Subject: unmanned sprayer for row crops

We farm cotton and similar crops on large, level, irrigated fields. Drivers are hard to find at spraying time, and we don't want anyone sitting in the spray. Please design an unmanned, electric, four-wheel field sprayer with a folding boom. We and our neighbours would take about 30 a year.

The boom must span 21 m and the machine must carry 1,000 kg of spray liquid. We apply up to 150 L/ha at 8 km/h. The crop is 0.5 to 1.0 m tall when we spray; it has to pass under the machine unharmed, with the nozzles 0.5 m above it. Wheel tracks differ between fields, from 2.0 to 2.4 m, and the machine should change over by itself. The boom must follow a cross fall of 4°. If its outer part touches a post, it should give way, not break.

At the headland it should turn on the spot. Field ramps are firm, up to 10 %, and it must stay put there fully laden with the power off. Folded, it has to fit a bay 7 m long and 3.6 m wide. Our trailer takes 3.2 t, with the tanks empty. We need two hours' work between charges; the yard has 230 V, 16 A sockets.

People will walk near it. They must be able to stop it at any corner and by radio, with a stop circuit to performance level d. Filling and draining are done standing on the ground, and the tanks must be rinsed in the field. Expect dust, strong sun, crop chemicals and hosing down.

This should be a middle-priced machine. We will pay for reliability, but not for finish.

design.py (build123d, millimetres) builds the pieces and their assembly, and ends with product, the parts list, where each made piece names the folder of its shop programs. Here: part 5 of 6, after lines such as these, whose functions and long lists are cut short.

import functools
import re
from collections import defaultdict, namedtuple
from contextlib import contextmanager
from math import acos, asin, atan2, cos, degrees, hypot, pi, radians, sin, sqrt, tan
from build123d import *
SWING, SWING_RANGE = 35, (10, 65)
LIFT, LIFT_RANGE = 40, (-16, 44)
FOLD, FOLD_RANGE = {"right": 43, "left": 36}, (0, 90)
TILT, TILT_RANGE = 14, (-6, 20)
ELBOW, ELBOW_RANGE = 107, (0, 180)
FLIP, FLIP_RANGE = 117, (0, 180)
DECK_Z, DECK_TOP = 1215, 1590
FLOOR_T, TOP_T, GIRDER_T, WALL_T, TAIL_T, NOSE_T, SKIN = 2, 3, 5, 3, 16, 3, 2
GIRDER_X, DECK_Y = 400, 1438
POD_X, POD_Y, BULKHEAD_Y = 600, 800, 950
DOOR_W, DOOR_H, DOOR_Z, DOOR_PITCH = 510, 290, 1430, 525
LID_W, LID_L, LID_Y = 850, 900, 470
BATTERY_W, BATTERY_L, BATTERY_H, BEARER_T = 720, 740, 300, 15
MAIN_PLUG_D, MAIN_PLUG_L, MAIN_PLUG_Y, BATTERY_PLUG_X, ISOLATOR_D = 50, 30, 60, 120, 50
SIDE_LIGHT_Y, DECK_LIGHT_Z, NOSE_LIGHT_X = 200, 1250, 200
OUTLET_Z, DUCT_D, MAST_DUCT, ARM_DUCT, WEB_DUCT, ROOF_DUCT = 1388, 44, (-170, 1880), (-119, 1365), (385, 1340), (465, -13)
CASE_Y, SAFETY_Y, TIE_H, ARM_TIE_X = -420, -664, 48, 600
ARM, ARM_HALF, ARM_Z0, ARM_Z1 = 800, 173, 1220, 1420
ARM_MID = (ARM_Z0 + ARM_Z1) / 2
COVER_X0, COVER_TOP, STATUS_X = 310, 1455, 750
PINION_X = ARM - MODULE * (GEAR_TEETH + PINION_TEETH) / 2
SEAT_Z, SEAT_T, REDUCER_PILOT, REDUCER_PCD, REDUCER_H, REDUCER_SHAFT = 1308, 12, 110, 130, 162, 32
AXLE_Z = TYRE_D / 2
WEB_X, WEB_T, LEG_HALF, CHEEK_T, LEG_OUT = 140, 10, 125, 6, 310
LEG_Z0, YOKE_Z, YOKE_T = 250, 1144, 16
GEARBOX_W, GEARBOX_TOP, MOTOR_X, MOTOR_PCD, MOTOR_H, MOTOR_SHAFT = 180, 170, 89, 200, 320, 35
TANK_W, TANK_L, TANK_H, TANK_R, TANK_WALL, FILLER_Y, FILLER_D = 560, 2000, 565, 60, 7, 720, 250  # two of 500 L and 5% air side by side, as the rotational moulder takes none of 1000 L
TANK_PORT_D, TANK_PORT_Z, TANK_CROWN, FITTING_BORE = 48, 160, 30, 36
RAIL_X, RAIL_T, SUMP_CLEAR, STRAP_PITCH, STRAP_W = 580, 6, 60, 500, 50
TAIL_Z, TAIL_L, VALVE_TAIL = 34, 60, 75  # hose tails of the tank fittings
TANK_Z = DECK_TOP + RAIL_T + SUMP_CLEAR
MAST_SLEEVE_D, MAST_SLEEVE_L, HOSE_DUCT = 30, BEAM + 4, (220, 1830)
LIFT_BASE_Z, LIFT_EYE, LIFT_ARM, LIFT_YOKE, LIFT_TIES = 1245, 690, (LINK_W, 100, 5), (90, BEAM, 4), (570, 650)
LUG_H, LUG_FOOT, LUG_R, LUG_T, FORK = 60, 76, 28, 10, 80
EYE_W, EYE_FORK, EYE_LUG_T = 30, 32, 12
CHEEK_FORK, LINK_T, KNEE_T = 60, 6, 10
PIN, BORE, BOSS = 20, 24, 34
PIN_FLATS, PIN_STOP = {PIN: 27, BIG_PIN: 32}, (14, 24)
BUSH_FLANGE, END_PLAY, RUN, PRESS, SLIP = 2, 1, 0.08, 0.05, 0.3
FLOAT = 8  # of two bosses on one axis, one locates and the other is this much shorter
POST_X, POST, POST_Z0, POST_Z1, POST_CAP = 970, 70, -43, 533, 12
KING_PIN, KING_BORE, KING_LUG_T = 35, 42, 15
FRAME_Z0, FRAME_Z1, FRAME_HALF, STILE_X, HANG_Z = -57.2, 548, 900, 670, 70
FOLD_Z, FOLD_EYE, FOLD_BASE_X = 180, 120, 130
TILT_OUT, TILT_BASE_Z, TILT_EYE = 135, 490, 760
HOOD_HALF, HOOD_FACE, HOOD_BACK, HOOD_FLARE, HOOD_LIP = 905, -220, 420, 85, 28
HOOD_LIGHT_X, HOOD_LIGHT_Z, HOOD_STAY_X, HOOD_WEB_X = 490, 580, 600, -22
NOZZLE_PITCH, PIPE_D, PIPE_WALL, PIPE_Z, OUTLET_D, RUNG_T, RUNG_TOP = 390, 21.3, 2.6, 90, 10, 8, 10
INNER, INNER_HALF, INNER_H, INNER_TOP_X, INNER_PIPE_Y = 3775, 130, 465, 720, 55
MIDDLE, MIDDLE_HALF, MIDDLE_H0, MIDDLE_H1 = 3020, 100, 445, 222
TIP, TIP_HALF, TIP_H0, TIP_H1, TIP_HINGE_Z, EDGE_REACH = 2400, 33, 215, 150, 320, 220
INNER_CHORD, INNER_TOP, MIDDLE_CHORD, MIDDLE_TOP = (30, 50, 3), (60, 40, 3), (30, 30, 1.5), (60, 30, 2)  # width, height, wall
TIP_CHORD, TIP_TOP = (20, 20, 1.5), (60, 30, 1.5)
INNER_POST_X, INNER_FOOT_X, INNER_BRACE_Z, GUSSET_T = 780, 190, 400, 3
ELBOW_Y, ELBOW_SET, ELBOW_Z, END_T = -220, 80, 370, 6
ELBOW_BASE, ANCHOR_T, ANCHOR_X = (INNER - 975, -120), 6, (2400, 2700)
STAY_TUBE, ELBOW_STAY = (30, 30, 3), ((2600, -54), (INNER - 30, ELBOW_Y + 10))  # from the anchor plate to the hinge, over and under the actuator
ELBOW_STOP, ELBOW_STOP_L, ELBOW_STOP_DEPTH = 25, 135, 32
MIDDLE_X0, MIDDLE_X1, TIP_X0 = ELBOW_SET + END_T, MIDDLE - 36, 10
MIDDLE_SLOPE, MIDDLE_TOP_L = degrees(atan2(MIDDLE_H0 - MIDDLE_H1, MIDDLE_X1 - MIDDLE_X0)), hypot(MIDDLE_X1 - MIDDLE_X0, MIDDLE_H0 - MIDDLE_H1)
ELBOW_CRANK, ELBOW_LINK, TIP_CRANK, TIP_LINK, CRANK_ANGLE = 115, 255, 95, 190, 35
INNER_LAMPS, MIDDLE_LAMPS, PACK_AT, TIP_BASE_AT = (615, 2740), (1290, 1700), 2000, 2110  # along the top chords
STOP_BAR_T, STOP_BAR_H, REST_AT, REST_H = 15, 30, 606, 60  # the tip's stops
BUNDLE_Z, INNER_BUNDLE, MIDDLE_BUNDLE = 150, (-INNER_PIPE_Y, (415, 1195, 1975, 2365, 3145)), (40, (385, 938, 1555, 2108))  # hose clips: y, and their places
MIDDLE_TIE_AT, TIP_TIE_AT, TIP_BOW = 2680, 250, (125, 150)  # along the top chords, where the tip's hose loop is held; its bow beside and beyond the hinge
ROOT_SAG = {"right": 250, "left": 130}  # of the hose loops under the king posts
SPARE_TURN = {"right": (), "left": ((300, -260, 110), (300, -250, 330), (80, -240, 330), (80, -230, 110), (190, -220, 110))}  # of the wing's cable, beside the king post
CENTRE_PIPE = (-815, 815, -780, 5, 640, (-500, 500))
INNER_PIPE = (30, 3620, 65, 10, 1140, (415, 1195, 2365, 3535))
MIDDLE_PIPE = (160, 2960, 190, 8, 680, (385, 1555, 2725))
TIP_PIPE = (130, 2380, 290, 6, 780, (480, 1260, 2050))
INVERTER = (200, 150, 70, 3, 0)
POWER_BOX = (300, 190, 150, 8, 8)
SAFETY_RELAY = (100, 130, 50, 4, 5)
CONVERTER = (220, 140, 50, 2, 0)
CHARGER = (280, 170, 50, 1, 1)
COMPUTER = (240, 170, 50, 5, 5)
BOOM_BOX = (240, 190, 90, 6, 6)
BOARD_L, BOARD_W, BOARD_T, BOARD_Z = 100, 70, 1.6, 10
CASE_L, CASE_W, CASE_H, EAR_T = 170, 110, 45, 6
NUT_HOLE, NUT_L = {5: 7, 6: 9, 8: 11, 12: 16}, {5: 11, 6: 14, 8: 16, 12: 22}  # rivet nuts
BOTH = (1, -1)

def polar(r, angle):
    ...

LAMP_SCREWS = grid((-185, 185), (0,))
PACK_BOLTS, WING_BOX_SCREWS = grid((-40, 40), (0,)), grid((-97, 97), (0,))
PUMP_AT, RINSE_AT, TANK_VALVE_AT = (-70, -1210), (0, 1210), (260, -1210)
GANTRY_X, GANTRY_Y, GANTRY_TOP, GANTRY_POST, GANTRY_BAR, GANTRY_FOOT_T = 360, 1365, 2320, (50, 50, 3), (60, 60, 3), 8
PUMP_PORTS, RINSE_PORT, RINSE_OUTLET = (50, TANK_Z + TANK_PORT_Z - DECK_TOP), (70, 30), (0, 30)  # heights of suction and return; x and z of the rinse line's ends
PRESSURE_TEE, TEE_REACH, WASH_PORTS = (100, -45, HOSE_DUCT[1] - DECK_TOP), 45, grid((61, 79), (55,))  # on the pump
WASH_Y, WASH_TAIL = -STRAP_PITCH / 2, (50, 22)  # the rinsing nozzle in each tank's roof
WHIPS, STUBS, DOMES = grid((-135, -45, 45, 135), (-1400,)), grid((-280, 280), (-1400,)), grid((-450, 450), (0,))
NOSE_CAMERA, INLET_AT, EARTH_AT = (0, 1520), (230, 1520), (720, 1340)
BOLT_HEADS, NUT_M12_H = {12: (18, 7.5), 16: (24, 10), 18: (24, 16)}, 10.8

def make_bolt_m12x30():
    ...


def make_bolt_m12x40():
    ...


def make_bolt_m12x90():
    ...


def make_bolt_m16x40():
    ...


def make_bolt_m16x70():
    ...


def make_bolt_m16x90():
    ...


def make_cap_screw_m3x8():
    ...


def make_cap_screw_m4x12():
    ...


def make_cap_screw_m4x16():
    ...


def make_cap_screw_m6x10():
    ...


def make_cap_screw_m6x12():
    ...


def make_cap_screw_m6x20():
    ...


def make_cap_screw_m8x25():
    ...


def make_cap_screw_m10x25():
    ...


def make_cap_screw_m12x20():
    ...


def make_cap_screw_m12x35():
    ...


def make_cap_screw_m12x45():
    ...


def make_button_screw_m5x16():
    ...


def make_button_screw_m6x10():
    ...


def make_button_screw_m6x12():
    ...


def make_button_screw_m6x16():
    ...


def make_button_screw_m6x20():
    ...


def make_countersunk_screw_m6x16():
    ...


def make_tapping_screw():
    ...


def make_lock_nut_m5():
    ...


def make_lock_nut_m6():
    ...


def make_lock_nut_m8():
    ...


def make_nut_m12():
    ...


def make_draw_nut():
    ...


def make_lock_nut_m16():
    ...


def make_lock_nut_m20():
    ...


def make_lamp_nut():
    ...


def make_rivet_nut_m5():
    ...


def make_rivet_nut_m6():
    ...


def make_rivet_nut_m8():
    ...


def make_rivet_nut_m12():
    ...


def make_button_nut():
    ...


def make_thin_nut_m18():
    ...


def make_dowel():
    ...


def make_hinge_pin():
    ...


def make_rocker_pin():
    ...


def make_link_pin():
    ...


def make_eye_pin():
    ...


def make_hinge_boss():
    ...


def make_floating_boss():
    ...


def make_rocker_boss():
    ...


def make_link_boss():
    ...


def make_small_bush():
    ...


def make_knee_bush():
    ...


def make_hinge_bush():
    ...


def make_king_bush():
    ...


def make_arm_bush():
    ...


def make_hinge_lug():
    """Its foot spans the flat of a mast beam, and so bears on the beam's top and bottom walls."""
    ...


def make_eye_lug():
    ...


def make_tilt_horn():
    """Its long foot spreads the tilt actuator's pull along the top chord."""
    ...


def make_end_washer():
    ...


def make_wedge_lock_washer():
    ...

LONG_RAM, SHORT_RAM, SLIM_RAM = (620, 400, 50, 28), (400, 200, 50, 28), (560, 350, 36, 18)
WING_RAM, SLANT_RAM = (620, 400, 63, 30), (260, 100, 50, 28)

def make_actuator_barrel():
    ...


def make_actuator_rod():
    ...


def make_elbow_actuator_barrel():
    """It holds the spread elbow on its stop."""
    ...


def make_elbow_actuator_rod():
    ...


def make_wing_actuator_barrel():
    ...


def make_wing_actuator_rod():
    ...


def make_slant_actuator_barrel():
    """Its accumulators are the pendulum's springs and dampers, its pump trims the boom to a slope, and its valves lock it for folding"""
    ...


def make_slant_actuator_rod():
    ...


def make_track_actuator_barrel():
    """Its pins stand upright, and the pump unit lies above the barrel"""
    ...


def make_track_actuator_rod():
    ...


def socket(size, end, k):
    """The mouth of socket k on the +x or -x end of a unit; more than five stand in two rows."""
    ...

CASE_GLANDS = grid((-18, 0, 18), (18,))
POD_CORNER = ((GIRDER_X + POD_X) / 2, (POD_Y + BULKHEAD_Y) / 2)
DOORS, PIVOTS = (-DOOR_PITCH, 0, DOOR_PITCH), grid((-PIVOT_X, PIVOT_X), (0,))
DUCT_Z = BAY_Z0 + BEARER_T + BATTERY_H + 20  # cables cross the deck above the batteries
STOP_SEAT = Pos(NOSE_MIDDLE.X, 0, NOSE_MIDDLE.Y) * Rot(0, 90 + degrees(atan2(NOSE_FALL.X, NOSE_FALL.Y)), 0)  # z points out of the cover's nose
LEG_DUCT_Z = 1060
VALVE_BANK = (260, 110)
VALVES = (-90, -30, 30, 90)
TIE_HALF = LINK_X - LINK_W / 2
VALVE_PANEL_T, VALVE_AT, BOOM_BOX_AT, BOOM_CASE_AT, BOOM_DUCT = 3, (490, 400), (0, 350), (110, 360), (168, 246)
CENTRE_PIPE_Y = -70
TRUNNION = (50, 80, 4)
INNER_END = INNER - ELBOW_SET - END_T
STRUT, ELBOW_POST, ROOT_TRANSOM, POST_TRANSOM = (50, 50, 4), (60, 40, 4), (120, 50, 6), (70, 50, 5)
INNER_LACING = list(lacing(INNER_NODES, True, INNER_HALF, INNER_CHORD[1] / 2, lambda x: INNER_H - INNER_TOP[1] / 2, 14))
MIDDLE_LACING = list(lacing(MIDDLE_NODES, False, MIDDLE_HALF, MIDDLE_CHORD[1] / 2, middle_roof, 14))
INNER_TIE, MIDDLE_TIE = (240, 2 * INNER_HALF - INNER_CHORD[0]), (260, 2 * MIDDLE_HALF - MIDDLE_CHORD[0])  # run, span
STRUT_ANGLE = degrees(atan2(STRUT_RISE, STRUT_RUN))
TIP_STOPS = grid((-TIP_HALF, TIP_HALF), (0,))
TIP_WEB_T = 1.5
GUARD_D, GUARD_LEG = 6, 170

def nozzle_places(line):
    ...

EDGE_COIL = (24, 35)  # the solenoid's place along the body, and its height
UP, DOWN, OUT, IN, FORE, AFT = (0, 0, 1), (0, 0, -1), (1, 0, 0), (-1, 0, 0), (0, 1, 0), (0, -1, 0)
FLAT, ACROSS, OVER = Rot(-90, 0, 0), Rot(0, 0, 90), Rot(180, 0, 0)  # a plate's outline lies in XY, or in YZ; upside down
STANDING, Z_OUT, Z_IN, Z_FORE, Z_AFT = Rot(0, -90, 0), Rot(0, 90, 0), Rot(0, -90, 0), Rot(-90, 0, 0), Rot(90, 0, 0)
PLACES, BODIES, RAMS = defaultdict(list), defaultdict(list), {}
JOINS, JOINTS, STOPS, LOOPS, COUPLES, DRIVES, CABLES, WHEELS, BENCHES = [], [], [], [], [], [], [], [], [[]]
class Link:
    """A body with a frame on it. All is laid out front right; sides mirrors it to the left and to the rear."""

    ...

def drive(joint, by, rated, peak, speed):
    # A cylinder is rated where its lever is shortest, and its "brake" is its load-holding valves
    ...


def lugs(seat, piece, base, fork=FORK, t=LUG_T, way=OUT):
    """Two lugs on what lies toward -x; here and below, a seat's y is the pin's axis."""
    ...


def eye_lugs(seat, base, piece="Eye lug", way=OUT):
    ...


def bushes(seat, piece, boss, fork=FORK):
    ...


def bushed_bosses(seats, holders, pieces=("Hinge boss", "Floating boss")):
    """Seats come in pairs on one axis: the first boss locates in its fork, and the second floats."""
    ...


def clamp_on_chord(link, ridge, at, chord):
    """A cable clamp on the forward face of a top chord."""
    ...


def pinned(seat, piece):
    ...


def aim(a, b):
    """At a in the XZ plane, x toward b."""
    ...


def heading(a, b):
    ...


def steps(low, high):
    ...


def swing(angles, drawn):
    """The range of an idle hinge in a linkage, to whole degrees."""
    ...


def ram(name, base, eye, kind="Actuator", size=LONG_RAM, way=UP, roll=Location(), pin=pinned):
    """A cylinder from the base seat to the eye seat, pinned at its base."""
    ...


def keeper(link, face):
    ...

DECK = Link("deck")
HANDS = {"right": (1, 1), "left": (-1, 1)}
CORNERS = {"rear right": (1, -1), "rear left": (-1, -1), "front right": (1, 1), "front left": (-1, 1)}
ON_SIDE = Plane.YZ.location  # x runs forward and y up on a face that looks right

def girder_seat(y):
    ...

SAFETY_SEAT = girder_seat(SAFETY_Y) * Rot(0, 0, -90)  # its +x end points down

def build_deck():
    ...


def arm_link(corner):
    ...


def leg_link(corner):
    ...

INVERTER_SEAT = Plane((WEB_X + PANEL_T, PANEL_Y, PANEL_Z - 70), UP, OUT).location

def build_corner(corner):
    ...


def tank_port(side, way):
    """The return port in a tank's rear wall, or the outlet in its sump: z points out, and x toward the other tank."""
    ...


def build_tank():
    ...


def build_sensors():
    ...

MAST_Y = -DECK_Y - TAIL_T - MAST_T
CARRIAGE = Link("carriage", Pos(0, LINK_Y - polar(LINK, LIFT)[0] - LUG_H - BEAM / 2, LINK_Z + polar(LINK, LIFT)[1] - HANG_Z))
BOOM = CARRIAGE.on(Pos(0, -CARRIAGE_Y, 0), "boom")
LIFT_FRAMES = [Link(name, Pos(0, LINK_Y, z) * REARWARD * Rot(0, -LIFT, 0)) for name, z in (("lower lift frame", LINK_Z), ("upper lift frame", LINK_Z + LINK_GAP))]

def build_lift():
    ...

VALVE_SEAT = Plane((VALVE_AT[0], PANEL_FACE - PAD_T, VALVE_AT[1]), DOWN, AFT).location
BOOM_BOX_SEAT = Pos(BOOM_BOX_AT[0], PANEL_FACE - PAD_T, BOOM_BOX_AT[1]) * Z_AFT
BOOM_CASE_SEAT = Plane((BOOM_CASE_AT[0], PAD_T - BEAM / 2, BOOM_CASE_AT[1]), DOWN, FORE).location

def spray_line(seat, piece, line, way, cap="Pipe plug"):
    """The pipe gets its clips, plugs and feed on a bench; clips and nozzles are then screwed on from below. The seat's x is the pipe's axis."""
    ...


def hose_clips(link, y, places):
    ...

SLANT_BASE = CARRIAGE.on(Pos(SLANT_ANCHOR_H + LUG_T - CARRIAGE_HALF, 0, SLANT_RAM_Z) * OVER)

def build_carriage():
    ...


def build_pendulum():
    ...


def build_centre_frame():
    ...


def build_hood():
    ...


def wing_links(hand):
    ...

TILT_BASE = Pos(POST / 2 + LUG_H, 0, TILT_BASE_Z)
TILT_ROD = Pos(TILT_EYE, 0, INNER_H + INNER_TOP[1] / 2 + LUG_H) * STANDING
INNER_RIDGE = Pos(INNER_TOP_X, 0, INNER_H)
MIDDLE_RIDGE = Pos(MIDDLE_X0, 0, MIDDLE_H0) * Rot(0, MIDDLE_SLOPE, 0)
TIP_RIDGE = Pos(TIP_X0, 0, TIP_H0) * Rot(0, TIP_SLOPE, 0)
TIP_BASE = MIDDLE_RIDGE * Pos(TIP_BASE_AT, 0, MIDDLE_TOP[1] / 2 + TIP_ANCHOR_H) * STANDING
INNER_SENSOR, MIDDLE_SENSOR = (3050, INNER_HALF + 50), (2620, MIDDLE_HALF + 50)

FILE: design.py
def build_king_post(hand, post):
    boom = Link(BOOM.body, BOOM.frame, post.sides)
    with boom.aside(post.body, OUT):
        column = post.put("King post", STANDING)
        ends = (Pos(0, 0, POST_Z1), Pos(0, 0, POST_Z0) * OVER)
        caps = [post.each("King post cap", end, weld=[column])[0] for end in ends]
        trunnion = post.put("Trunnion", Pos((POST + TRUNNION[0]) / 2, 0, 0) * ACROSS, OUT, weld=[column])
        for s in BOTH:
            lugs(post.on(Pos(TILT_OUT, s * INNER_HALF, 0)), "Tilt lug", trunnion)
            post.put("Fold lever", Pos(0, 0, FOLD_Z + s * (EYE_FORK + EYE_LUG_T) / 2) * FLAT, (-1, -1, 0), weld=[column])
        eye_lugs(post.on(TILT_BASE), column)
        for end, cap in zip(ends, caps):
            post.each("King bush", end * Pos(0, 0, POST_CAP), press=[cap])
    boom.put("King pin", Pos(POST_X, 0, FRAME_Z0 - KING_LUG_T), travel=700)
    for face in (Pos(POST_X, 0, FRAME_Z1 + KING_LUG_T), Pos(POST_X, 0, FRAME_Z0 - KING_LUG_T) * OVER):
        keeper(boom, face)
    boom.hinge(f"{hand} fold", post, UP, FOLD_RANGE, FOLD[hand])
    eye = post.on(Pos(-FOLD_EYE, -FOLD_EYE, FOLD_Z) * Z_AFT)
    drive(f"{hand} fold", ram(f"{hand} fold", boom.on(Pos(FOLD_BASE_X, -FOLD_EYE, FOLD_Z) * Z_AFT), eye, "Wing actuator", WING_RAM, roll=OVER), 3600, 4450, 6)
    pinned(eye, "Eye pin")


def truss_floor(link, chord, half, rungs, ties, span):
    """Two bottom chords with the rungs and zigzag ties between them."""
    section = chord.split()[0]
    chords = [link.put(chord, Pos(0, half, 0))]
    cross = [link.put(f"{section} rung", Pos(x, 0, RUNG_TOP - RUNG_T / 2) * FLAT, weld=chords) for x in rungs]
    chords.append(link.put(chord, Pos(0, -half, 0), weld=cross))
    for k, x in enumerate(ties):
        link.put(f"{section} tie", Pos(x, 0, 0) * (FLAT, Z_AFT)[k % 2] * aim((-span[0] / 2, -span[1] / 2), (0, 0)), weld=chords)
    return chords


def lace(link, pieces, ends, chords, top):
    for piece, (foot, head) in zip(pieces, ends):
        for s, chord in zip(BOTH, chords):
            start, way = Vector(foot.X, s * foot.Y, foot.Z), Vector(head.X - foot.X, s * (head.Y - foot.Y), head.Z - foot.Z)
            link.put(piece, Plane(start, way, way.cross(Vector(UP)).cross(way)).location, (0, s, 0), weld=[chord, top])


def build_inner(hand, post, inner):
    with inner.aside(inner.body, OUT):
        chords = truss_floor(inner, "Inner bottom chord", INNER_HALF, sorted({*INNER_PIPE[5], *INNER_BUNDLE[1]}), [x + NOZZLE_PITCH / 2 for x in nozzle_places(INNER_PIPE)[2:-1]], INNER_TIE)
        root = inner.put("Root transom", Pos(INNER_FOOT_X, 0, 0) * ACROSS, weld=chords)
        transom = inner.put("Post transom", Pos(INNER_POST_X, 0, 0) * ACROSS, weld=chords)
        upright = inner.put("Inner post", Pos(INNER_POST_X, 0, 0) * STANDING, weld=[transom])
        strut = inner.put("Inner strut", Pos(INNER_FOOT_X, 0, INNER_CHORD[1] / 2) * Rot(0, -STRUT_ANGLE, 0), weld=[root, upright])
        top = inner.put("Inner top chord", INNER_RIDGE, weld=[upright])
        for s in BOTH:
            inner.put("Post gusset", Pos(INNER_POST_X, s * (STRUT[0] + GUSSET_T) / 2, INNER_H - INNER_TOP[1] / 2), (0, s, 0), weld=[upright, strut, top])
        lace(inner, ["Inner diagonal"] * 4 + ["Inner end diagonal"], INNER_LACING, chords, top)
        end = inner.put("Elbow plate", Pos(INNER_END + END_T / 2, 0, 0) * ACROSS, OUT, weld=[top, *chords])
        inner.put("Inner elbow post", Pos(INNER_END - ELBOW_POST[1] / 2, 0, 0) * STANDING, DOWN, 600, weld=[top, end])
        anchor = inner.put("Anchor plate", Pos(0, -(INNER_TOP[0] + ANCHOR_T) / 2, 0), weld=[top])
        eye_lugs(inner.on(TILT_ROD), top, "Tilt horn")
        inner.put("Sensor tab", Pos(*INNER_SENSOR, 0) * FLAT, weld=chords[:1])
        for s in BOTH:
            inner.put("Anchor lug", Pos(0, 0, ELBOW_Z + s * (EYE_FORK + EYE_LUG_T) / 2) * FLAT, AFT, weld=[anchor])
            for piece, z in (("Heel fork", 0), ("Elbow fork", ELBOW_Z)):
                fork = inner.put(piece, Pos(INNER, ELBOW_Y, z + s * (FORK + LUG_T) / 2) * Rot(0, 180, 0) * FLAT, AFT, weld=[end])
            face = ELBOW_Z + s * (FORK / 2 + LUG_T)
            foot = inner.put("Stay lug", Pos(0, 0, face - s * LINK_T / 2) * FLAT, AFT, weld=[anchor])
            inner.put("Elbow stay", Pos(0, 0, face + s * STAY_TUBE[0] / 2) * FLAT * aim(*ELBOW_STAY), AFT, weld=[foot, fork])
        stop = inner.on(Pos(INNER - ELBOW_SET, 0, ELBOW_Z) * Z_OUT)
        stop.put("Elbow stop", weld=[end])
        seats = [inner.on(Pos(0, s * INNER_HALF, 0) * turn) for s, turn in zip(BOTH, (Location(), OVER))]
        bushed_bosses(seats, [[chord] for chord in chords])
        stop.each("Nut M12", Pos(0, 0, ELBOW_STOP_L))
        screw = stop.each("Bolt M12x40", Pos(0, 0, 2 * ELBOW_SET - BOLT_HEADS[12][1]))[0]
        hose_clips(inner, *INNER_BUNDLE)
        spray_line(inner.on(Pos(0, INNER_PIPE_Y, PIPE_Z)), "Inner pipe", INNER_PIPE, [(0, 0, 54), (INNER, 0, 0)])
        inner.put("Height sensor", Pos(*INNER_SENSOR, 2))
        inner.each("Thin nut M18", Pos(*INNER_SENSOR, -2) * OVER)
        inner.mount("Wing box", INNER_RIDGE * Pos(INNER_LAMPS[0], 0, -INNER_TOP[1] / 2) * OVER, WING_BOX_SCREWS, top, FORE)
        for x in INNER_LAMPS:
            inner.mount("Boom lamp", INNER_RIDGE * Pos(x, 0, INNER_TOP[1] / 2), LAMP_SCREWS, top)
    for seat in seats:
        pinned(seat.on(body=post.body), "Hinge pin")
    post.hinge(f"{hand} tilt", inner, AFT, TILT_RANGE, TILT)
    drive(f"{hand} tilt", ram(f"{hand} tilt", post.on(TILT_BASE), inner.on(TILT_ROD), "Wing actuator", WING_RAM), 11000, 17400, 3)
    pinned(inner.on(TILT_ROD), "Eye pin")
    return screw


def build_fold_joint(name, hinge, child, angle, limits, radius, length, joint):
    """Rocker and link meet in a knee, which turns half as far as the joint. The hinge seat's z points away from the truss."""
    outer = hinge.on(Rot(0, -angle, 0), child.body)

    def pins(turn):
        along, across = polar(radius, 90 + CRANK_ANGLE - turn / 2)
        return polar(radius, 180 + CRANK_ANGLE), polar(radius, turn - CRANK_ANGLE), polar(along + sqrt(length**2 - across**2), 90 + turn / 2)

    (a, b, knee), poses = pins(angle), [pins(turn) for turn in steps(*limits)]
    rocker, link = hinge.on(aim(a, knee), f"{name} rocker"), hinge.on(aim(b, knee), f"{name} link")
    for member, kind, fork, inside, t, holder in ((link, "Link", CHEEK_FORK, EYE_W + END_PLAY, KNEE_T, child), (rocker, "Rocker", FORK, CHEEK_FORK, LINK_T, hinge)):
        with hinge.aside(member.body, (knee[0], 0, knee[1]), 300):
            boss = member.put(f"{kind} boss", Z_FORE)
            sides = [member.put(f"{joint} {kind.lower()}", Pos(0, s * (inside + t) / 2, 0), (0, s, 0), weld=[boss]) for s in BOTH]
            if member is rocker:
                member.put("Pin stop", Pos(length - PIN_FLATS[PIN] / 2 - SLIP, inside / 2 + t + LINK_T / 2, 0), FORE, weld=sides[:1])
            else:
                for turn, side in zip((Z_FORE, Z_AFT), sides):
                    member.each("Knee bush", Pos(length, 0, 0) * turn * Pos(0, 0, inside / 2 + t), travel=40, press=[side])
            bushes(member, "Small bush", boss, fork)
        pinned(member.on(body=holder.body), f"{kind} pin")
    hinge.hinge(name, outer, AFT, limits, angle)
    hinge.hinge(rocker.body, rocker, AFT, swing([heading(p, k) for p, _, k in poses], heading(a, knee)))
    rocker.hinge(link.body, link, AFT, swing([heading(q, k) - heading(p, k) for p, q, k in poses], heading(b, knee) - heading(a, knee)), at=(length, 0, 0))
    LOOPS.append({"between": [link.body, child.body], "at": link.point(0, 0, 0), "axis": link.way(*FORE)})
    return rocker.on(Pos(length, 0, 0))


def build_middle(hand, inner, middle, stop):
    with middle.aside(middle.body, (1, 0, 0)):
        chords = truss_floor(middle, "Middle bottom chord", MIDDLE_HALF, sorted({*MIDDLE_PIPE[5], *MIDDLE_BUNDLE[1]}), (775, 1165, 1945, 2335), MIDDLE_TIE)
        root = middle.put("Elbow plate", Pos(MIDDLE_X0 - END_T / 2, 0, 0) * ACROSS, IN, weld=chords)
        end = middle.put("Middle end plate", Pos(MIDDLE_X1 + END_T / 2, 0, 0) * ACROSS, OUT, weld=chords)
        top = middle.put("Middle top chord", MIDDLE_RIDGE, weld=[root, end])
        middle.put("Middle elbow post", Pos(MIDDLE_X0 + ELBOW_POST[1] / 2, 0, 0) * STANDING, DOWN, 600, weld=[top, root])
        lace(middle, [f"Middle diagonal {letter}" for letter in "abcdef"], MIDDLE_LACING, chords, top)
        eye_lugs(middle.on(TIP_BASE), top, "Tip anchor")
        middle.put("Sensor tab", Pos(*MIDDLE_SENSOR, 0) * FLAT, weld=chords[:1])
        bar = middle.put("Stop bar", Pos(MIDDLE_X1 - STOP_BAR_T / 2, 0, 0) * ACROSS, DOWN, weld=[end, *chords])
        for s in BOTH:
            packer = middle.put("Fork packer", MIDDLE_RIDGE * Pos(MIDDLE_TOP_L - 2, s * (FORK + MIDDLE_TOP[0]) / 4, 0), weld=[top])
            middle.put("Tip fork", Pos(MIDDLE, s * (FORK + LUG_T) / 2, TIP_HINGE_Z), weld=[end, bar, packer])
        seats, cheeks = [middle.on(Pos(0, ELBOW_Y, z) * Z_AFT) for z in (ELBOW_Z, 0)], []
        for piece, fork, seat in zip(("Elbow cheek", "Heel cheek"), (CHEEK_FORK, CHEEK_FORK - FLOAT), seats):
            cheeks.append([seat.put(piece, Pos(0, s * (fork + LINK_T) / 2, 0) * OVER, weld=[root]) for s in BOTH])
        bushed_bosses(seats, cheeks)
        spray_line(middle.on(Pos(0, 0, PIPE_Z)), "Middle pipe", MIDDLE_PIPE, [(0, 0, 28), (MIDDLE, 0, 0)])
        hose_clips(middle, *MIDDLE_BUNDLE)
        middle.each("Nut M12", Pos(MIDDLE_X1 + END_T, 0, 0) * ON_SIDE, TIP_STOPS)
        screws = middle.each("Bolt M12x40", Pos(MIDDLE - END_T - BOLT_HEADS[12][1], 0, 0) * ON_SIDE, TIP_STOPS)
        clamp_on_chord(middle, MIDDLE_RIDGE, MIDDLE_TIE_AT, top)
        middle.put("Height sensor", Pos(*MIDDLE_SENSOR, 2))
        middle.each("Thin nut M18", Pos(*MIDDLE_SENSOR, -2) * OVER)
        ridge = middle.on(MIDDLE_RIDGE * Pos(0, 0, MIDDLE_TOP[1] / 2))
        ridge.put("Tip power pack", Pos(PACK_AT, 0, -MIDDLE_TOP[1]), AFT)
        ridge.each("Cap screw M6x12", Pos(PACK_AT, 0, MIDDLE_TOP[2] - MIDDLE_TOP[1]), PACK_BOLTS)
        for x in MIDDLE_LAMPS:
            ridge.mount("Boom lamp", Pos(x, 0, 0), LAMP_SCREWS, top)
        ridge.nuts(8, Pos(REST_AT, 0, 0), [(0, 0)], top)
        rest = ridge.put("Tip rest", Pos(REST_AT, 0, 0))
    for seat in seats:
        pinned(seat.on(body=inner.body), "Hinge pin")
    STOPS.append({"joint": f"{hand} elbow", "at": ELBOW_RANGE[0] - ELBOW, "between": [root, stop]})
    hinge = inner.on(Pos(INNER, ELBOW_Y, ELBOW_Z) * Z_AFT)
    knee = build_fold_joint(f"{hand} elbow", hinge, middle, ELBOW, ELBOW_RANGE, ELBOW_CRANK, ELBOW_LINK, "Elbow")
    drive(f"{hand} elbow", ram(f"{hand} elbow", inner.on(Pos(*ELBOW_BASE, ELBOW_Z) * Z_AFT), knee, "Elbow actuator", roll=OVER), 1100, 1190, 10)
    pinned(knee.on(STANDING), "Link pin")
    return screws[0], rest


def build_tip(hand, middle, tip, stops):
    seat = tip.on(Pos(0, 0, TIP_HINGE_Z))
    with tip.aside(tip.body, OUT):
        top = tip.put("Tip top chord", TIP_RIDGE)
        cheeks, chords = [], []
        for s in BOTH:
            cheeks.append(seat.put("Tip cheek", Pos(0, s * (CHEEK_FORK + LINK_T) / 2, 0), (0, s, 0), weld=[top]))
            web = tip.put("Tip web", Pos(0, s * (TIP_TOP[0] + TIP_WEB_T) / 2, 0), (0, s, 0), weld=[top])
            chords.append(tip.put("Tip bottom chord", Pos(0, s * TIP_HALF, 0), DOWN, weld=[cheeks[-1], web]))
        for x in TIP_PIPE[5]:
            tip.put("Tip rung", Pos(x, 0, RUNG_TOP - RUNG_T / 2) * FLAT, DOWN, weld=chords)
        tip.put("Tip guard", Pos(TIP - 70, 0, -(TIP_CHORD[1] + GUARD_D) / 2), DOWN, weld=chords)
        heel = tip.put("Tip heel", Pos(-END_T / 2, 0, 0) * ACROSS, IN, weld=chords)
        bushes(seat, "Small bush", seat.each("Rocker boss", Z_FORE, weld=cheeks)[0])
        spray_line(tip.on(Pos(0, 0, PIPE_Z)), "Tip pipe", TIP_PIPE, [(0, 0, 8), (-TIP - EDGE_REACH, 0, 0)], "Edge nozzle")
        clamp_on_chord(tip, TIP_RIDGE, TIP_TIE_AT, top)
    STOPS.extend({"joint": f"{hand} tip", "at": end - FLIP, "between": pair} for end, *pair in zip(FLIP_RANGE, (heel, top), stops))
    pinned(seat.on(body=middle.body), "Rocker pin")
    knee = build_fold_joint(f"{hand} tip", middle.on(Pos(MIDDLE, 0, TIP_HINGE_Z)), tip, FLIP, FLIP_RANGE, TIP_CRANK, TIP_LINK, "Tip")
    drive(f"{hand} tip", ram(f"{hand} tip", middle.on(TIP_BASE), knee, "Tip cylinder", SLIM_RAM), 350, 380, 15)
    pinned(knee.on(STANDING), "Link pin")


def build_machine():
    build_deck()
    for corner in CORNERS:
        build_corner(corner)
    build_tank()
    build_sensors()
    build_lift()
    build_carriage()
    build_centre_frame()
    build_pendulum()
    for hand in HANDS:
        post, inner, middle, tip = wing_links(hand)
        build_king_post(hand, post)
        stop = build_inner(hand, post, inner)
        build_tip(hand, middle, tip, build_middle(hand, inner, middle, stop))
    build_hood()


# ---------------------------------------------------------------- cables and hoses

MAIN, TRUNK, HOSE, FEED, LEAD, SIGNAL = 32, 24, 20, 15, 10, 6
# The wheel cable's service coil over the steering gear, which winds and unwinds as the leg turns: radius and height at each quarter turn
COIL = ((100, 1362), (92, 1356), (88, 1349), (84, 1341), (76, 1332), (62, 1316), (34, 1268))
LIFT_LOOP = ((165, -10, -85), (290, -190, 0), (420, -95, 65))  # along the upper lift frame, above it, and heading
LIFT_BOW = 195  # of the cables, sideways, between that frame and the boom


def cable(d, *stretches):
    """Each stretch is a list of (body, corner), laid with rounded corners, or of (body, point, direction); between stretches the cable hangs free."""
    through = []
    for corners in stretches:
        if len(corners[0]) == 3:
            through += corners
            continue
        points = [point for _, point in corners]
        legs = [b - a for a, b in zip(points, points[1:])]
        wants = [0, *(5 * d * tan(radians(u.get_angle(v) / 2)) + d for u, v in zip(legs, legs[1:])), 0]
        room = [min(1, (leg.length - 3) / max(a + b, 1)) for leg, a, b in zip(legs, wants, wants[1:])]
        through.append([*corners[0], legs[0].normalized()])
        for k in range(1, len(legs)):
            back, (body, point) = wants[k] * min(room[k - 1], room[k]), corners[k]
            through += [[body, point + leg.normalized() * s * back, leg.normalized()] for s, leg in ((-1, legs[k - 1]), (1, legs[k]))]
        through.append([*corners[-1], legs[-1].normalized()])
    CABLES.append({"d": d, "finish": "black rubber", "through": through})


def plugged(seat, size, end, k, reach=70):
    """From socket k of an electrical unit, straight out."""
    x, y, z = socket(size, end, k)
    return seat.run((x, y, z), (x + end * reach, y, z))


def into_actuator(name):
    return RAMS[name].run((350, 0, -230), (350, 0, -170))


def coil(axis):
    """Anticlockwise about the link's z, from +x."""
    stretch = []
    for k, (r, z) in enumerate(COIL):
        (r0, z0), (r1, z1) = COIL[max(k - 1, 0)], (*COIL, (0, YOKE_Z + YOKE_T))[k + 1]
        seat = axis.on(Rot(0, 0, 90 * k))
        stretch.append((axis.body, seat.point(r, 0, z), seat.way(r1 - r0, pi * r, z1 - z0).normalized()))
    return stretch


def lift_loop(frame, y):
    """Between the mast's grommet and the first clamp, a loop hangs through the upper lift frame and pays out as the boom is lowered."""
    return [(frame.body, frame.point(x, y, z), frame.on(Rot(0, -way, 0)).way(*OUT)) for x, z, way in LIFT_LOOP]

def wire_corner(corner):
    deck, arm, leg = Link("deck", sides=CORNERS[corner]), arm_link(corner), leg_link(corner)
    outlet = lambda k, reach=70: plugged(deck.on(girder_seat(0)), POWER_BOX, 1, k, reach)
    inverter = lambda k, reach: plugged(leg.on(INVERTER_SEAT), INVERTER, 1, k, reach)
    leaving = lambda across, up: deck.run(*((POD_CORNER[0] + across, y, OUTLET_Z + up) for y in (780, 900)))
    motor_x, motor_z, servo_z, (duct_y, duct_z) = WEB_X + MOTOR_X, AXLE_Z + GEARBOX_TOP + MOTOR_H, SEAT_Z + REDUCER_H + 170, ARM_DUCT
    cable(
        FEED,
        outlet(1, 400) + leaving(0, -9),
        arm.run((0, -95, 1379), (400, duct_y + 3, duct_z), (720, duct_y + 3, duct_z)),
        coil(arm.on(Pos(ARM, 0, 0))),
        leg.run((0, 0, YOKE_Z + YOKE_T), (0, 0, LEG_DUCT_Z), (WEB_X + 20, 0, LEG_DUCT_Z), (motor_x, 0, LEG_DUCT_Z), (motor_x, 180, LEG_DUCT_Z)) + inverter(0, 146)[::-1],
    )
    cable(FEED, inverter(1, 116) + leg.run((motor_x, 165, 1030), (motor_x, -28, 1030), (motor_x, -28, motor_z)))
    cable(8, inverter(2, 86) + leg.run((motor_x, 160, 1000), (motor_x, 28, 1000), (motor_x, 28, motor_z)))
    (web_x, web_z), roof_y = WEB_DUCT, ROOF_DUCT[1]
    cable(
        LEAD,
        outlet(3, 400) + leaving(-3, 8),
        arm.run((0, -75, 1397), (200, -75, 1397), (web_x - 40, -95, web_z), (web_x + 35, roof_y, web_z), (*ROOF_DUCT, web_z), (*ROOF_DUCT, servo_z), (PINION_X - 58, roof_y, servo_z)),
    )
    cable(SIGNAL, arm.run((PINION_X - 58, 13, servo_z), (530, 13, servo_z), (530, 13, 1400), (530, 95, 1400), (STATUS_X, 95, 1400), (STATUS_X, 0, 1400), (STATUS_X, 0, COVER_TOP - 14)))
    k, (side, end) = list(CORNERS).index(corner), deck.sides
    relay = plugged(Link("deck", SAFETY_SEAT, HANDS["left"]), SAFETY_RELAY, 1, k, 50 + 8 * k)
    _, y, z = relay[-1][1]
    x, over = -560 - 7 * k, end * (LID_Y + 10)
    way = DECK.run((x, y, z), (x, over, z)) + (DECK.run((x, over, DUCT_Z + 8), (560, over, DUCT_Z + 8)) if side > 0 else [])
    if (side, end) == CORNERS["rear left"]:
        way = way[:1]
    cable(
        SIGNAL,
        relay + way + deck.run((560, 700, OUTLET_Z + 40)) + leaving(7, 5),
        arm.run((0, -112, 1385), (400, duct_y - 8, duct_z), (760, duct_y - 8, duct_z), (900, -115, 1315), (925, -40, 1308)) + arm.on(STOP_SEAT).run((0, 0, -75), (0, 0, -25)),
    )
    track = RAMS[f"{corner} track"].run((200, 0, DUCT_Z - ARM_MID), (200, 0, 145))
    cable(LEAD, outlet(6, 500) + deck.run((480, POD_Y + 12, DUCT_Z), (255, POD_Y + 12, DUCT_Z)) + track)
    cable(SIGNAL, outlet(0, 36) + deck.run((480, SIDE_LIGHT_Y, DECK_LIGHT_Z), (POD_X, SIDE_LIGHT_Y, DECK_LIGHT_Z)))


def wire_deck():
    right, left = (Link("deck", sides=s) for s in HANDS.values())
    box = lambda flank, end, k, reach=70: plugged(flank.on(girder_seat(0)), POWER_BOX, end, k, reach)
    computer = lambda end, k, reach: plugged(left.on(girder_seat(DOORS[2])), COMPUTER, end, k, reach)
    converter = lambda k: plugged(right.on(girder_seat(DOORS[0])), CONVERTER, 1, k, 100)
    charger = lambda end: plugged(right.on(girder_seat(DOORS[2])), CHARGER, end, 0, 100)
    relay = lambda k, reach: plugged(left.on(SAFETY_SEAT), SAFETY_RELAY, -1, k, reach)
    board = lambda end, k: left.on(girder_seat(CASE_Y)).run(*((end * x, *CASE_GLANDS[k]) for x in (BOARD_L / 2, CASE_L / 2 + 55)))
    z, back = DUCT_Z, GIRDER_X - MAIN_PLUG_L
    halves = [DECK.on(Pos(0, 0, DOOR_Z) * Rot(0, 0, turn)) for turn in (0, 180)]
    for half in halves:
        cable(MAIN, half.run((BATTERY_PLUG_X, LID_Y - BATTERY_L / 2 - MAIN_PLUG_L, 0), (BATTERY_PLUG_X, -MAIN_PLUG_Y, 0), (back, -MAIN_PLUG_Y, 0)))
    there, home = (half.run((back, MAIN_PLUG_Y, 0), (280, MAIN_PLUG_Y, 0), (150, 30, -70)) for half in halves)
    cable(MAIN, there + home[::-1])
    cable(LEAD, box(right, -1, 2) + converter(0)[::-1])
    cable(11, converter(1) + DECK.run((450, -300, z), (-480, -300, z)) + box(left, -1, 4, 136)[::-1])
    cable(LEAD, box(right, 1, 2) + charger(-1)[::-1])
    cable(LEAD, charger(1) + DECK.run((455, 794, z - 6), (330, 794, z - 6), (INLET_AT[0], 1300, INLET_AT[1]), (INLET_AT[0], DECK_Y + NOSE_T - 20, INLET_AT[1])))
    cable(4, plugged(right.on(girder_seat(DOORS[2])), CHARGER, 1, 0, 41) + right.on(Pos(GIRDER_X, *EARTH_AT) * ON_SIDE).run((0, 45, 3.5), (0, 24, 3.5)))
    cable(SIGNAL, box(left, -1, 2) + board(1, 1)[::-1])
    cable(SIGNAL, box(left, 1, 2) + computer(-1, 0, 50)[::-1])
    cable(SIGNAL, relay(4, 30) + DECK.run((-418, -560, 1524)) + board(-1, 1)[::-1])
    cable(SIGNAL, relay(3, 35) + DECK.run((-505, -560, 1529), (-505, -480, 1460)) + box(left, -1, 5, 200)[::-1])
    cable(SIGNAL, relay(2, 50) + DECK.run((-440, -LID_Y, z - 8), (505, -LID_Y, z - 8), (505, -LID_Y, 1460)) + box(right, -1, 5, 200)[::-1])
    for k, (x, y) in enumerate(STUBS):
        y1 = 10 - LID_Y - 20 * k
        cable(5, DECK.run((x, y, DECK_TOP - NUT_L[12]), (x, y, z - 10), (x, y1, z - 4), (-445 - 8 * k, y1, z)) + relay(k, 58 + 8 * k)[::-1])
    bar = GANTRY_TOP - 42
    aloft = [(DOMES[0][0], NUT_L[12], -GANTRY_X - 5), (DOMES[1][0], NUT_L[12], GANTRY_X), (0, 0, 5 - GANTRY_X)]
    ahead = [DECK.run((x, GANTRY_Y, GANTRY_TOP - deep), (x, GANTRY_Y, bar), (post, GANTRY_Y, bar), (post, GANTRY_Y, z - 10)) for x, deep, post in aloft]
    ahead.append(DECK.run((0, DECK_Y + NOSE_T, NOSE_CAMERA[1]), (0, 1300, NOSE_CAMERA[1])))
    for k, start in enumerate(ahead):
        cable(5, start + DECK.run((-150, 980, z - 10), (-150, 791 + 6 * k, z - 10), (-440, 791 + 6 * k, z - 10)) + computer(1, 3 - k, 120 + 6 * k)[::-1])
    for k, (x, y) in enumerate(WHIPS):
        y1 = LID_Y - 9 + 6 * k
        cable(5, DECK.run((x, y, DECK_TOP - NUT_L[12]), (x, y, z - 10), (x, y1, z - 10), (-440, y1, z - 10), (-440, 330, z - 10)) + computer(-1, 4 - k, 60)[::-1])
    for s, k in zip(BOTH, (5, 7)):
        x, y = s * NOSE_LIGHT_X, POD_Y - 4 + 3 * s
        lamp = DECK.run((-525, y, z + 8), (x, y, z + 8), (x, 1380, z - 10), (x, 1380, DECK_LIGHT_Z), (x, DECK_Y + NOSE_T, DECK_LIGHT_Z))
        cable(5, box(left, 1, k, 500) + lamp)

    pump, valve, way_y, upper = DECK.on(Pos(*PUMP_AT, DECK_TOP)), DECK.on(Pos(*TANK_VALVE_AT, DECK_TOP)), -BULKHEAD_Y - LUG_H - 45, LIFT_FRAMES[1]
    riser = lambda flank, top: flank.run((525, 5 - POD_Y, z - 2), (60, 5 - POD_Y, z - 2), (60, way_y, z - 20), (60, way_y, top))
    cable(FEED, box(right, -1, 7, 440) + riser(right, 1800) + pump.run((-100, 150, 290), (-400, 120, 290), (-400, 0, 150), (-255, 0, 150)))
    gauge = TANK_Z + TANK_H + TANK_CROWN + 14
    climb = DECK.run((445, -700, 1470), (445, -POD_Y, z + 12), (25, -POD_Y, z + 12), (25, way_y, z), (25, way_y, gauge), (TANK_W / 2, -900, gauge), (TANK_W / 2, -FILLER_Y - 27, gauge))
    cable(SIGNAL, box(right, -1, 4, 480) + climb)
    cable(SIGNAL, DECK.run(*((s * (TANK_W / 2 - 27), -FILLER_Y, gauge) for s in BOTH)))

    def up_the_lift(dx, dz):
        """Through the mast, along the upper frame with slack at both ends, and through the valve panel."""
        x, high, (duct_x, duct_z) = MAST_DUCT[0] + dx, MAST_DUCT[1] + dz, BOOM_DUCT
        return DECK.run((x, -1350, high), (x, -1500, high)), lift_loop(upper, x + dx), upper.run((LIFT_TIES[0] - 20, x + dx, 2), (LIFT_EYE + 15, x + dx, 2)), upper.run((895, x + dx + LIFT_BOW, -120), (905, x + dx + LIFT_BOW, -123)), BOOM.run(*((dx - duct_x, y, duct_z + dz) for y in (80, -170)))

    mast, *slack, panel = up_the_lift(0, 0)
    cable(TRUNK, box(left, -1, 7, 440) + riser(left, MAST_DUCT[1]) + mast, *slack, panel + BOOM.run((-330, -190, 290)) + plugged(BOOM.on(BOOM_BOX_SEAT), BOOM_BOX, -1, 5, 170)[::-1])
    mast, *slack, panel = up_the_lift(11, 11)
    bay = DECK.run((-460, 690, 1530), (-460, LID_Y - 8, z + 6), (-25, LID_Y - 8, z + 6), (-25, way_y, z), (-25, way_y, MAST_DUCT[1] + 20))
    cable(SIGNAL, computer(1, 4, 40) + bay + mast, *slack, panel + BOOM.run((-100, -170, 480), (0, -170, HOOD_LIGHT_Z), (0, HOOD_FACE - SKIN, HOOD_LIGHT_Z)))

    suction, overflow = PUMP_PORTS
    for way in (DOWN, AFT):
        cable(38, [end for s in BOTH for end in tank_port(s, way).run((TAIL_L, 0, TAIL_Z))])
    cable(38, tank_port(1, DOWN).run((0, -TAIL_L, TAIL_Z), (0, -BULKHEAD_Y, TAIL_Z)), valve.run((0, VALVE_TAIL + 20, suction), (0, VALVE_TAIL, suction)))
    cable(38, valve.run((-VALVE_TAIL, 0, suction)) + pump.run((210, 0, suction)))
    cable(38, valve.run((0, 0, -40), (0, 0, DECK_Z + 45 - DECK_TOP)))
    cable(38, tank_port(1, AFT).run((0, 0, TAIL_Z + TAIL_L)) + DECK.run((TANK_W / 2, PUMP_AT[1], TANK_Z + TANK_PORT_Z)) + pump.run((210, 0, overflow)))
    (x, high), (inlet, low) = RINSE_OUTLET, RINSE_PORT
    over = DECK.run((x, 300, DECK_TOP + high), (x, 0, TANK_Z + 10), (x, -300, DECK_TOP + low))  # between the sumps, above their hose
    cable(HOSE, DECK.on(Pos(*RINSE_AT, DECK_TOP)).run((x, -205, high)) + over + pump.run((inlet, 90, low)))
    groove, (reach, high) = TANK_Z + TANK_H - 11, WASH_TAIL
    for s, port in zip((-1, 1), WASH_PORTS):  # between the tanks' shoulders, under the straps
        nozzle = Link("deck", Pos(TANK_W / 2, WASH_Y, TANK_Z + TANK_H + TANK_CROWN + high), (s, 1))
        along = DECK.run(*((PUMP_AT[0] + port[0], y, groove) for y in (PUMP_AT[1] + port[1], 110 - STRAP_PITCH)))
        cable(FEED, pump.run((*port, PRESSURE_TEE[2])) + along + nozzle.run((-190, -reach - 65, 0), (0, -reach - 65, 0), (0, -reach, 0)))


def wire_boom(hand):
    post, inner, middle, tip = wing_links(hand)
    boom, deck, upper = (Link(link.body, link.frame, HANDS[hand]) for link in (BOOM, DECK, LIFT_FRAMES[1]))
    outlet = lambda k, reach=60: plugged(boom.on(BOOM_BOX_SEAT), BOOM_BOX, 1, k, reach)
    valve = lambda k: boom.on(VALVE_SEAT).run((70, VALVES[k], 50), (150, VALVES[k], 50))
    feed = lambda link, line, y=0, z=PIPE_Z: link.run((line[4] - 130, y, z + 44), (line[4] - 45, y, z + 44))
    board = lambda k, end=1: BOOM.on(BOOM_CASE_SEAT).run(*((x, *CASE_GLANDS[k]) for x in (end * BOARD_L / 2, CASE_L / 2 + 85)))
    duct = lambda link, dx, dz, *ys: link.run(*((BOOM_DUCT[0] + dx, y, BOOM_DUCT[1] + dz) for y in ys))
    side, sag, tied = HANDS[hand][0], ROOT_SAG[hand], TIE_HALF - TIE_H

    (tee_x, tee_y, tee_z), (hose_x, hose_z) = PRESSURE_TEE, HOSE_DUCT
    pump = DECK.on(Pos(*PUMP_AT, DECK_TOP)).run((tee_x + side * TEE_REACH, tee_y, tee_z))
    along_arm = upper.run((LIFT_TIES[0] - 20, tied, 0), (770, tied, 0), (800, tied + 30, -160), (820, VALVE_AT[0], -160), (940, VALVE_AT[0], -140))
    through_mast = deck.run((hose_x, PUMP_AT[1] + tee_y, hose_z), (hose_x, MAST_Y - 60, hose_z))
    cable(25, pump + through_mast, lift_loop(upper, tied), along_arm, boom.on(VALVE_SEAT).run((0, 0, -60), (0, 0, -40)))
    bus = boom.on(VALVE_SEAT).run((18, -VALVE_BANK[0] / 2 - 50, 60), (18, -VALVE_BANK[0] / 2 - 3, 60))
    cable(SIGNAL, board(1 - side, -1) + BOOM.run((BOOM_DUCT[0], 25, 190)) + duct(BOOM, -11, 4 * side, 25, -195) + boom.run((310, -195, 260)) + bus)
    cable(SIGNAL, outlet(4) + boom.run((260, -170, HOOD_LIGHT_Z), (HOOD_LIGHT_X, -170, HOOD_LIGHT_Z), (HOOD_LIGHT_X, HOOD_FACE, HOOD_LIGHT_Z)))
    cable(LEAD, outlet(2, 110) + boom.run((244, -130, 290)) + duct(boom, 11, -6, -130, 110), upper.run((820, 180, -100), (720, 180, -100), (690, 320, -150), (670, 320, -320)), into_actuator(f"{hand} lift"))
    cable(LEAD, outlet(1, 80) + boom.run((260, -400, 290), (340, -420, 270)), into_actuator(f"{hand} fold"))
    if side > 0:
        cable(SIGNAL, board(1) + BOOM.run((BOOM_DUCT[0], 15, 190)) + duct(BOOM, -3, -11, 15, -90) + BOOM.run((220, -90, 250)) + outlet(0, 86)[::-1])
        cable(LEAD, outlet(5, 100) + BOOM.run((200, -170, 330)) + duct(BOOM, 3, 9, -170, 20), RAMS["slant"].run((255, 0, -72), (235, 0, -72)))
        cable(HOSE, valve(0)[:1] + BOOM.run((400, -91, 305), (400, -58, 235), (400, -58, 135)) + feed(BOOM, CENTRE_PIPE, CENTRE_PIPE_Y))

    def root_loop(k):
        y = -235 - 22 * k
        return boom.run((690, y, 250), (660, y, -sag)) + post.run((-130, y + 20, -sag), (-130, y + 20, 100), (120, y + 30, 110))

    def bundled(link, slot, *xs):
        """Through the hose clips of a truss, at its place in the bundle."""
        y = (INNER_BUNDLE if link is inner else MIDDLE_BUNDLE)[0]
        return link.run(*((x, y + slot[0], BUNDLE_Z + slot[1]) for x in xs))

    def elbow_loop(slot, sag):
        """Down between the inner chords, under the hinge, and up into the middle section."""
        x, (dy, dz) = 3490 + slot[1], slot
        down = bundled(inner, slot, x) + inner.run((x, INNER_BUNDLE[0] + dy, -40))
        up = middle.run((270 - dz, MIDDLE_BUNDLE[0] + dy, -40)) + bundled(middle, slot, 270 - dz)
        return down, inner.run((INNER - 15, ELBOW_Y + 20, -sag), (INNER, ELBOW_Y, -sag)), up

    near, far, last, wires = (10, -10), (-10, -10), (10, 10), (-10, 10)
    cable(HOSE, valve(1) + root_loop(2), bundled(inner, near, 360, 880) + feed(inner, INNER_PIPE, INNER_PIPE_Y))
    down, under, up = elbow_loop(far, 330)
    cable(HOSE, valve(2) + root_loop(1), bundled(inner, far, 360) + down, under, up + bundled(middle, far, 450) + feed(middle, MIDDLE_PIPE))
    ridge, far_ridge, beside = inner.on(INNER_RIDGE), middle.on(MIDDLE_RIDGE), MIDDLE_TOP[0] / 2 + TIE_H
    down, under, up = elbow_loop(last, 250)
    onward = up + bundled(middle, last, 420) + bundled(middle, far, 800, 2180) + middle.run((2300, 90, 180)) + far_ridge.run((MIDDLE_TIE_AT - 150, beside, 0), (MIDDLE_TIE_AT + 10, beside, 0))
    # The tip's hose loops round the outside of its hinge, beside forks and pins
    bow = middle.on(Pos(MIDDLE, TIP_BOW[0], TIP_HINGE_Z) * Rot(0, -FLIP / 2, 0) * Pos(0, 0, -TIP_BOW[1]), f"{hand} tip rocker")
    inward = tip.on(TIP_RIDGE).run((TIP_TIE_AT - 10, beside, 0), (TIP_TIE_AT + 70, beside, 0)) + tip.run((440, beside, 140), (600, 0, PIPE_Z + 44)) + feed(tip, TIP_PIPE)[1:]
    cable(HOSE, valve(3) + root_loop(0), bundled(inner, last, 360) + down, under, onward, bow.run((-5, 0, 0), (5, 0, 0)), inward)

    hub = lambda end, y, z=-45: ridge.run(*((INNER_LAMPS[0] + end * x, y, z) for x in (85, 150)))
    pack = lambda y, z, reach=50: far_ridge.run((PACK_AT - 210, y, z), (PACK_AT - 210 - reach, y, z))
    cable(FEED, outlet(3, 80) + boom.run((330, -230, 300)) + root_loop(3) + post.run(*SPARE_TURN[hand]), bundled(inner, wires, 360, 980) + inner.run((1060, -15, 260)) + hub(-1, -15)[::-1])
    cable(LEAD, hub(-1, 15) + inner.run((1100, 15, 220), (900, 45, 220), (540, 80, 230)), into_actuator(f"{hand} tilt"))
    cable(SIGNAL, hub(1, 0, -36) + ridge.run((INNER_LAMPS[0] + 300, 0, -70), (INNER_LAMPS[1], 0, -70), (INNER_LAMPS[1], 0, INNER_TOP[1] / 2)))
    cable(SIGNAL, hub(1, 22) + bundled(inner, (15, -8), 1700, 2850) + inner.run((INNER_SENSOR[0], 0, 130), (*INNER_SENSOR, 130), (*INNER_SENSOR, 50)))
    cable(LEAD, hub(1, 10) + bundled(inner, (7, -12), 1680, 2950) + inner.run((3130, -45, 215), (3130, -180, 215)), RAMS[f"{hand} elbow"].run((350, 60, -160), (350, 10, -160)))
    lamps = [far_ridge.run((x, 0, -62), (x, 0, MIDDLE_TOP[1] / 2)) for x in MIDDLE_LAMPS]
    sensor = middle.run((MIDDLE_SENSOR[0], 40, 120), (*MIDDLE_SENSOR, 120), (*MIDDLE_SENSOR, 50))
    for d, y, slot, deep, leave, end in ((LEAD, -20, (-15, 8), 230, 1680, pack(0, -80)[::-1]), (SIGNAL, -9, (-7, 17), 215, 1250, lamps[0]), (SIGNAL, -1, (-4, 5), 205, 2500, sensor)):
        down, under, up = elbow_loop(slot, deep)
        cable(d, hub(1, y) + bundled(inner, slot, 1720) + down, under, up + bundled(middle, slot, leave) + end)
    cable(4, lamps[0][::-1] + lamps[1])
    slot, outside, coil_at = (0, -20), beside + 20, EDGE_COIL[0]  # the edge nozzle's lead is tied along the tip's hose
    down, under, up = elbow_loop(slot, 280)
    onward = up + bundled(middle, slot, 2180) + middle.run((2300, 112, 170)) + far_ridge.run((MIDDLE_TIE_AT - 150, outside, 0), (MIDDLE_TIE_AT + 10, outside, 0))
    edge = tip.on(Pos(TIP_PIPE[1] + coil_at, 0, PIPE_Z))
    inside = tip.run((440, outside, 156), (600, 0, 156), (850, 0, 156)) + edge.run((-150, 0, 34), (-30, 0, 28), (-13, 0, 28))
    cable(4, hub(1, 16, -30) + bundled(inner, slot, 1750) + down, under, onward, bow.run((-5, 14, 0), (5, 14, 0)), tip.on(TIP_RIDGE).run((TIP_TIE_AT - 10, outside, 0), (TIP_TIE_AT + 70, outside, 0)) + inside)
    cable(SIGNAL, far_ridge.run((PACK_AT + 70, 0, -90), (PACK_AT + 150, 0, -90), (TIP_BASE_AT + 100, -105 * side, -60)), RAMS[f"{hand} tip"].run(*((110, y * side, z) for y, z in ((-110, -45), (-110, 0), (-38, 0)))))
    for s, x, (back, under) in zip(BOTH, (58, 420), ((5, 40), (45, 8))):
        cable(8, far_ridge.run((PACK_AT + 70, s * 20, -70), (PACK_AT + 110, s * 20, -70), (PACK_AT + 145, s * 65, -40)), RAMS[f"{hand} tip"].run((x - back, s * 80, -under), (x, s * 80, 0), (x, s * 36, 0)))


def lay_cables():
    wire_deck()
    for corner in CORNERS:
        wire_corner(corner)
    for hand in HANDS:
        wire_boom(hand)


def spread(seconds, lift, tilt=0, track=SWING, toe=0, roll=0, slant=0):
    """A move with both wings spread; toe turns the wheels in toward a circle about the machine's middle."""
    move = {"lift": lift - LIFT, "slant": slant, "roll": roll}
    for hand in HANDS:
        move |= {f"{hand} fold": -FOLD[hand], f"{hand} tilt": tilt - TILT, f"{hand} elbow": -ELBOW, f"{hand} tip": -FLIP}
    for corner in CORNERS:
        move |= {f"{corner} track": track - SWING, f"{corner} steering": toe + SWING - track}
    return {"move": move, "seconds": seconds}


if __name__ == "__main__":
    build_machine()
    lay_cables()
    assembly = Compound(children=[
        *[place * make_bolt_m12x30() for place in PLACES["Bolt M12x30"]],  # Bolt M12x30
        *[place * make_bolt_m12x40() for place in PLACES["Bolt M12x40"]],  # Bolt M12x40
        *[place * make_bolt_m12x90() for place in PLACES["Bolt M12x90"]],  # Bolt M12x90
        *[place * make_bolt_m16x40() for place in PLACES["Bolt M16x40"]],  # Bolt M16x40
        *[place * make_bolt_m16x70() for place in PLACES["Bolt M16x70"]],  # Bolt M16x70
        *[place * make_bolt_m16x90() for place in PLACES["Bolt M16x90"]],  # Bolt M16x90
        *[place * make_cap_screw_m3x8() for place in PLACES["Cap screw M3x8"]],  # Cap screw M3x8
        *[place * make_cap_screw_m4x12() for place in PLACES["Cap screw M4x12"]],  # Cap screw M4x12
        *[place * make_cap_screw_m4x16() for place in PLACES["Cap screw M4x16"]],  # Cap screw M4x16
        *[place * make_cap_screw_m6x10() for place in PLACES["Cap screw M6x10"]],  # Cap screw M6x10
        *[place * make_cap_screw_m6x12() for place in PLACES["Cap screw M6x12"]],  # Cap screw M6x12
        *[place * make_cap_screw_m6x20() for place in PLACES["Cap screw M6x20"]],  # Cap screw M6x20
        *[place * make_cap_screw_m8x25() for place in PLACES["Cap screw M8x25"]],  # Cap screw M8x25
        *[place * make_cap_screw_m10x25() for place in PLACES["Cap screw M10x25"]],  # Cap screw M10x25
        *[place * make_cap_screw_m12x20() for place in PLACES["Cap screw M12x20"]],  # Cap screw M12x20
        *[place * make_cap_screw_m12x35() for place in PLACES["Cap screw M12x35"]],  # Cap screw M12x35
        *[place * make_cap_screw_m12x45() for place in PLACES["Cap screw M12x45"]],  # Cap screw M12x45
        *[place * make_button_screw_m5x16() for place in PLACES["Button screw M5x16"]],  # Button screw M5x16
        *[place * make_button_screw_m6x10() for place in PLACES["Button screw M6x10"]],  # Button screw M6x10
        *[place * make_button_screw_m6x12() for place in PLACES["Button screw M6x12"]],  # Button screw M6x12
        *[place * make_button_screw_m6x16() for place in PLACES["Button screw M6x16"]],  # Button screw M6x16
        *[place * make_button_screw_m6x20() for place in PLACES["Button screw M6x20"]],  # Button screw M6x20
        *[place * make_countersunk_screw_m6x16() for place in PLACES["Countersunk screw M6x16"]],  # Countersunk screw M6x16
        *[place * make_tapping_screw() for place in PLACES["Tapping screw"]],  # Tapping screw
        *[place * make_lock_nut_m5() for place in PLACES["Lock nut M5"]],  # Lock nut M5
        *[place * make_lock_nut_m6() for place in PLACES["Lock nut M6"]],  # Lock nut M6
        *[place * make_lock_nut_m8() for place in PLACES["Lock nut M8"]],  # Lock nut M8
        *[place * make_nut_m12() for place in PLACES["Nut M12"]],  # Nut M12
        *[place * make_draw_nut() for place in PLACES["Draw nut"]],  # Draw nut
        *[place * make_lock_nut_m16() for place in PLACES["Lock nut M16"]],  # Lock nut M16
        *[place * make_lock_nut_m20() for place in PLACES["Lock nut M20"]],  # Lock nut M20
        *[place * make_lamp_nut() for place in PLACES["Lamp nut"]],  # Lamp nut
        *[place * make_rivet_nut_m5() for place in PLACES["Rivet nut M5"]],  # Rivet nut M5
        *[place * make_rivet_nut_m6() for place in PLACES["Rivet nut M6"]],  # Rivet nut M6
        *[place * make_rivet_nut_m8() for place in PLACES["Rivet nut M8"]],  # Rivet nut M8
        *[place * make_rivet_nut_m12() for place in PLACES["Rivet nut M12"]],  # Rivet nut M12
        *[place * make_button_nut() for place in PLACES["Button nut"]],  # Button nut
        *[place * make_thin_nut_m18() for place in PLACES["Thin nut M18"]],  # Thin nut M18
        *[place * make_dowel() for place in PLACES["Dowel"]],  # Dowel
        *[place * make_hinge_pin() for place in PLACES["Hinge pin"]],  # Hinge pin
        *[place * make_rocker_pin() for place in PLACES["Rocker pin"]],  # Rocker pin
        *[place * make_link_pin() for place in PLACES["Link pin"]],  # Link pin
        *[place * make_eye_pin() for place in PLACES["Eye pin"]],  # Eye pin
        *[place * make_hinge_boss() for place in PLACES["Hinge boss"]],  # Hinge boss
        *[place * make_floating_boss() for place in PLACES["Floating boss"]],  # Floating boss
        *[place * make_rocker_boss() for place in PLACES["Rocker boss"]],  # Rocker boss
        *[place * make_link_boss() for place in PLACES["Link boss"]],  # Link boss
        *[place * make_small_bush() for place in PLACES["Small bush"]],  # Small bush
        *[place * make_knee_bush() for place in PLACES["Knee bush"]],  # Knee bush
        *[place * make_hinge_bush() for place in PLACES["Hinge bush"]],  # Hinge bush
        *[place * make_king_bush() for place in PLACES["King bush"]],  # King bush
        *[place * make_arm_bush() for place in PLACES["Arm bush"]],  # Arm bush
        *[place * make_hinge_lug() for place in PLACES["Hinge lug"]],  # Hinge lug
        *[place * make_eye_lug() for place in PLACES["Eye lug"]],  # Eye lug
        *[place * make_tilt_horn() for place in PLACES["Tilt horn"]],  # Tilt horn
        *[place * make_end_washer() for place in PLACES["End washer"]],  # End washer
        *[place * make_wedge_lock_washer() for place in PLACES["Wedge lock washer"]],  # Wedge lock washer
        *[place * make_actuator_barrel() for place in PLACES["Actuator barrel"]],  # Actuator barrel
        *[place * make_actuator_rod() for place in PLACES["Actuator rod"]],  # Actuator rod
        *[place * make_elbow_actuator_barrel() for place in PLACES["Elbow actuator barrel"]],  # Elbow actuator barrel
        *[place * make_elbow_actuator_rod() for place in PLACES["Elbow actuator rod"]],  # Elbow actuator rod
        *[place * make_wing_actuator_barrel() for place in PLACES["Wing actuator barrel"]],  # Wing actuator barrel
        *[place * make_wing_actuator_rod() for place in PLACES["Wing actuator rod"]],  # Wing actuator rod
        *[place * make_slant_actuator_barrel() for place in PLACES["Slant actuator barrel"]],  # Slant actuator barrel
        *[place * make_slant_actuator_rod() for place in PLACES["Slant actuator rod"]],  # Slant actuator rod
        *[place * make_track_actuator_barrel() for place in PLACES["Track actuator barrel"]],  # Track actuator barrel
        *[place * make_track_actuator_rod() for place in PLACES["Track actuator rod"]],  # Track actuator rod
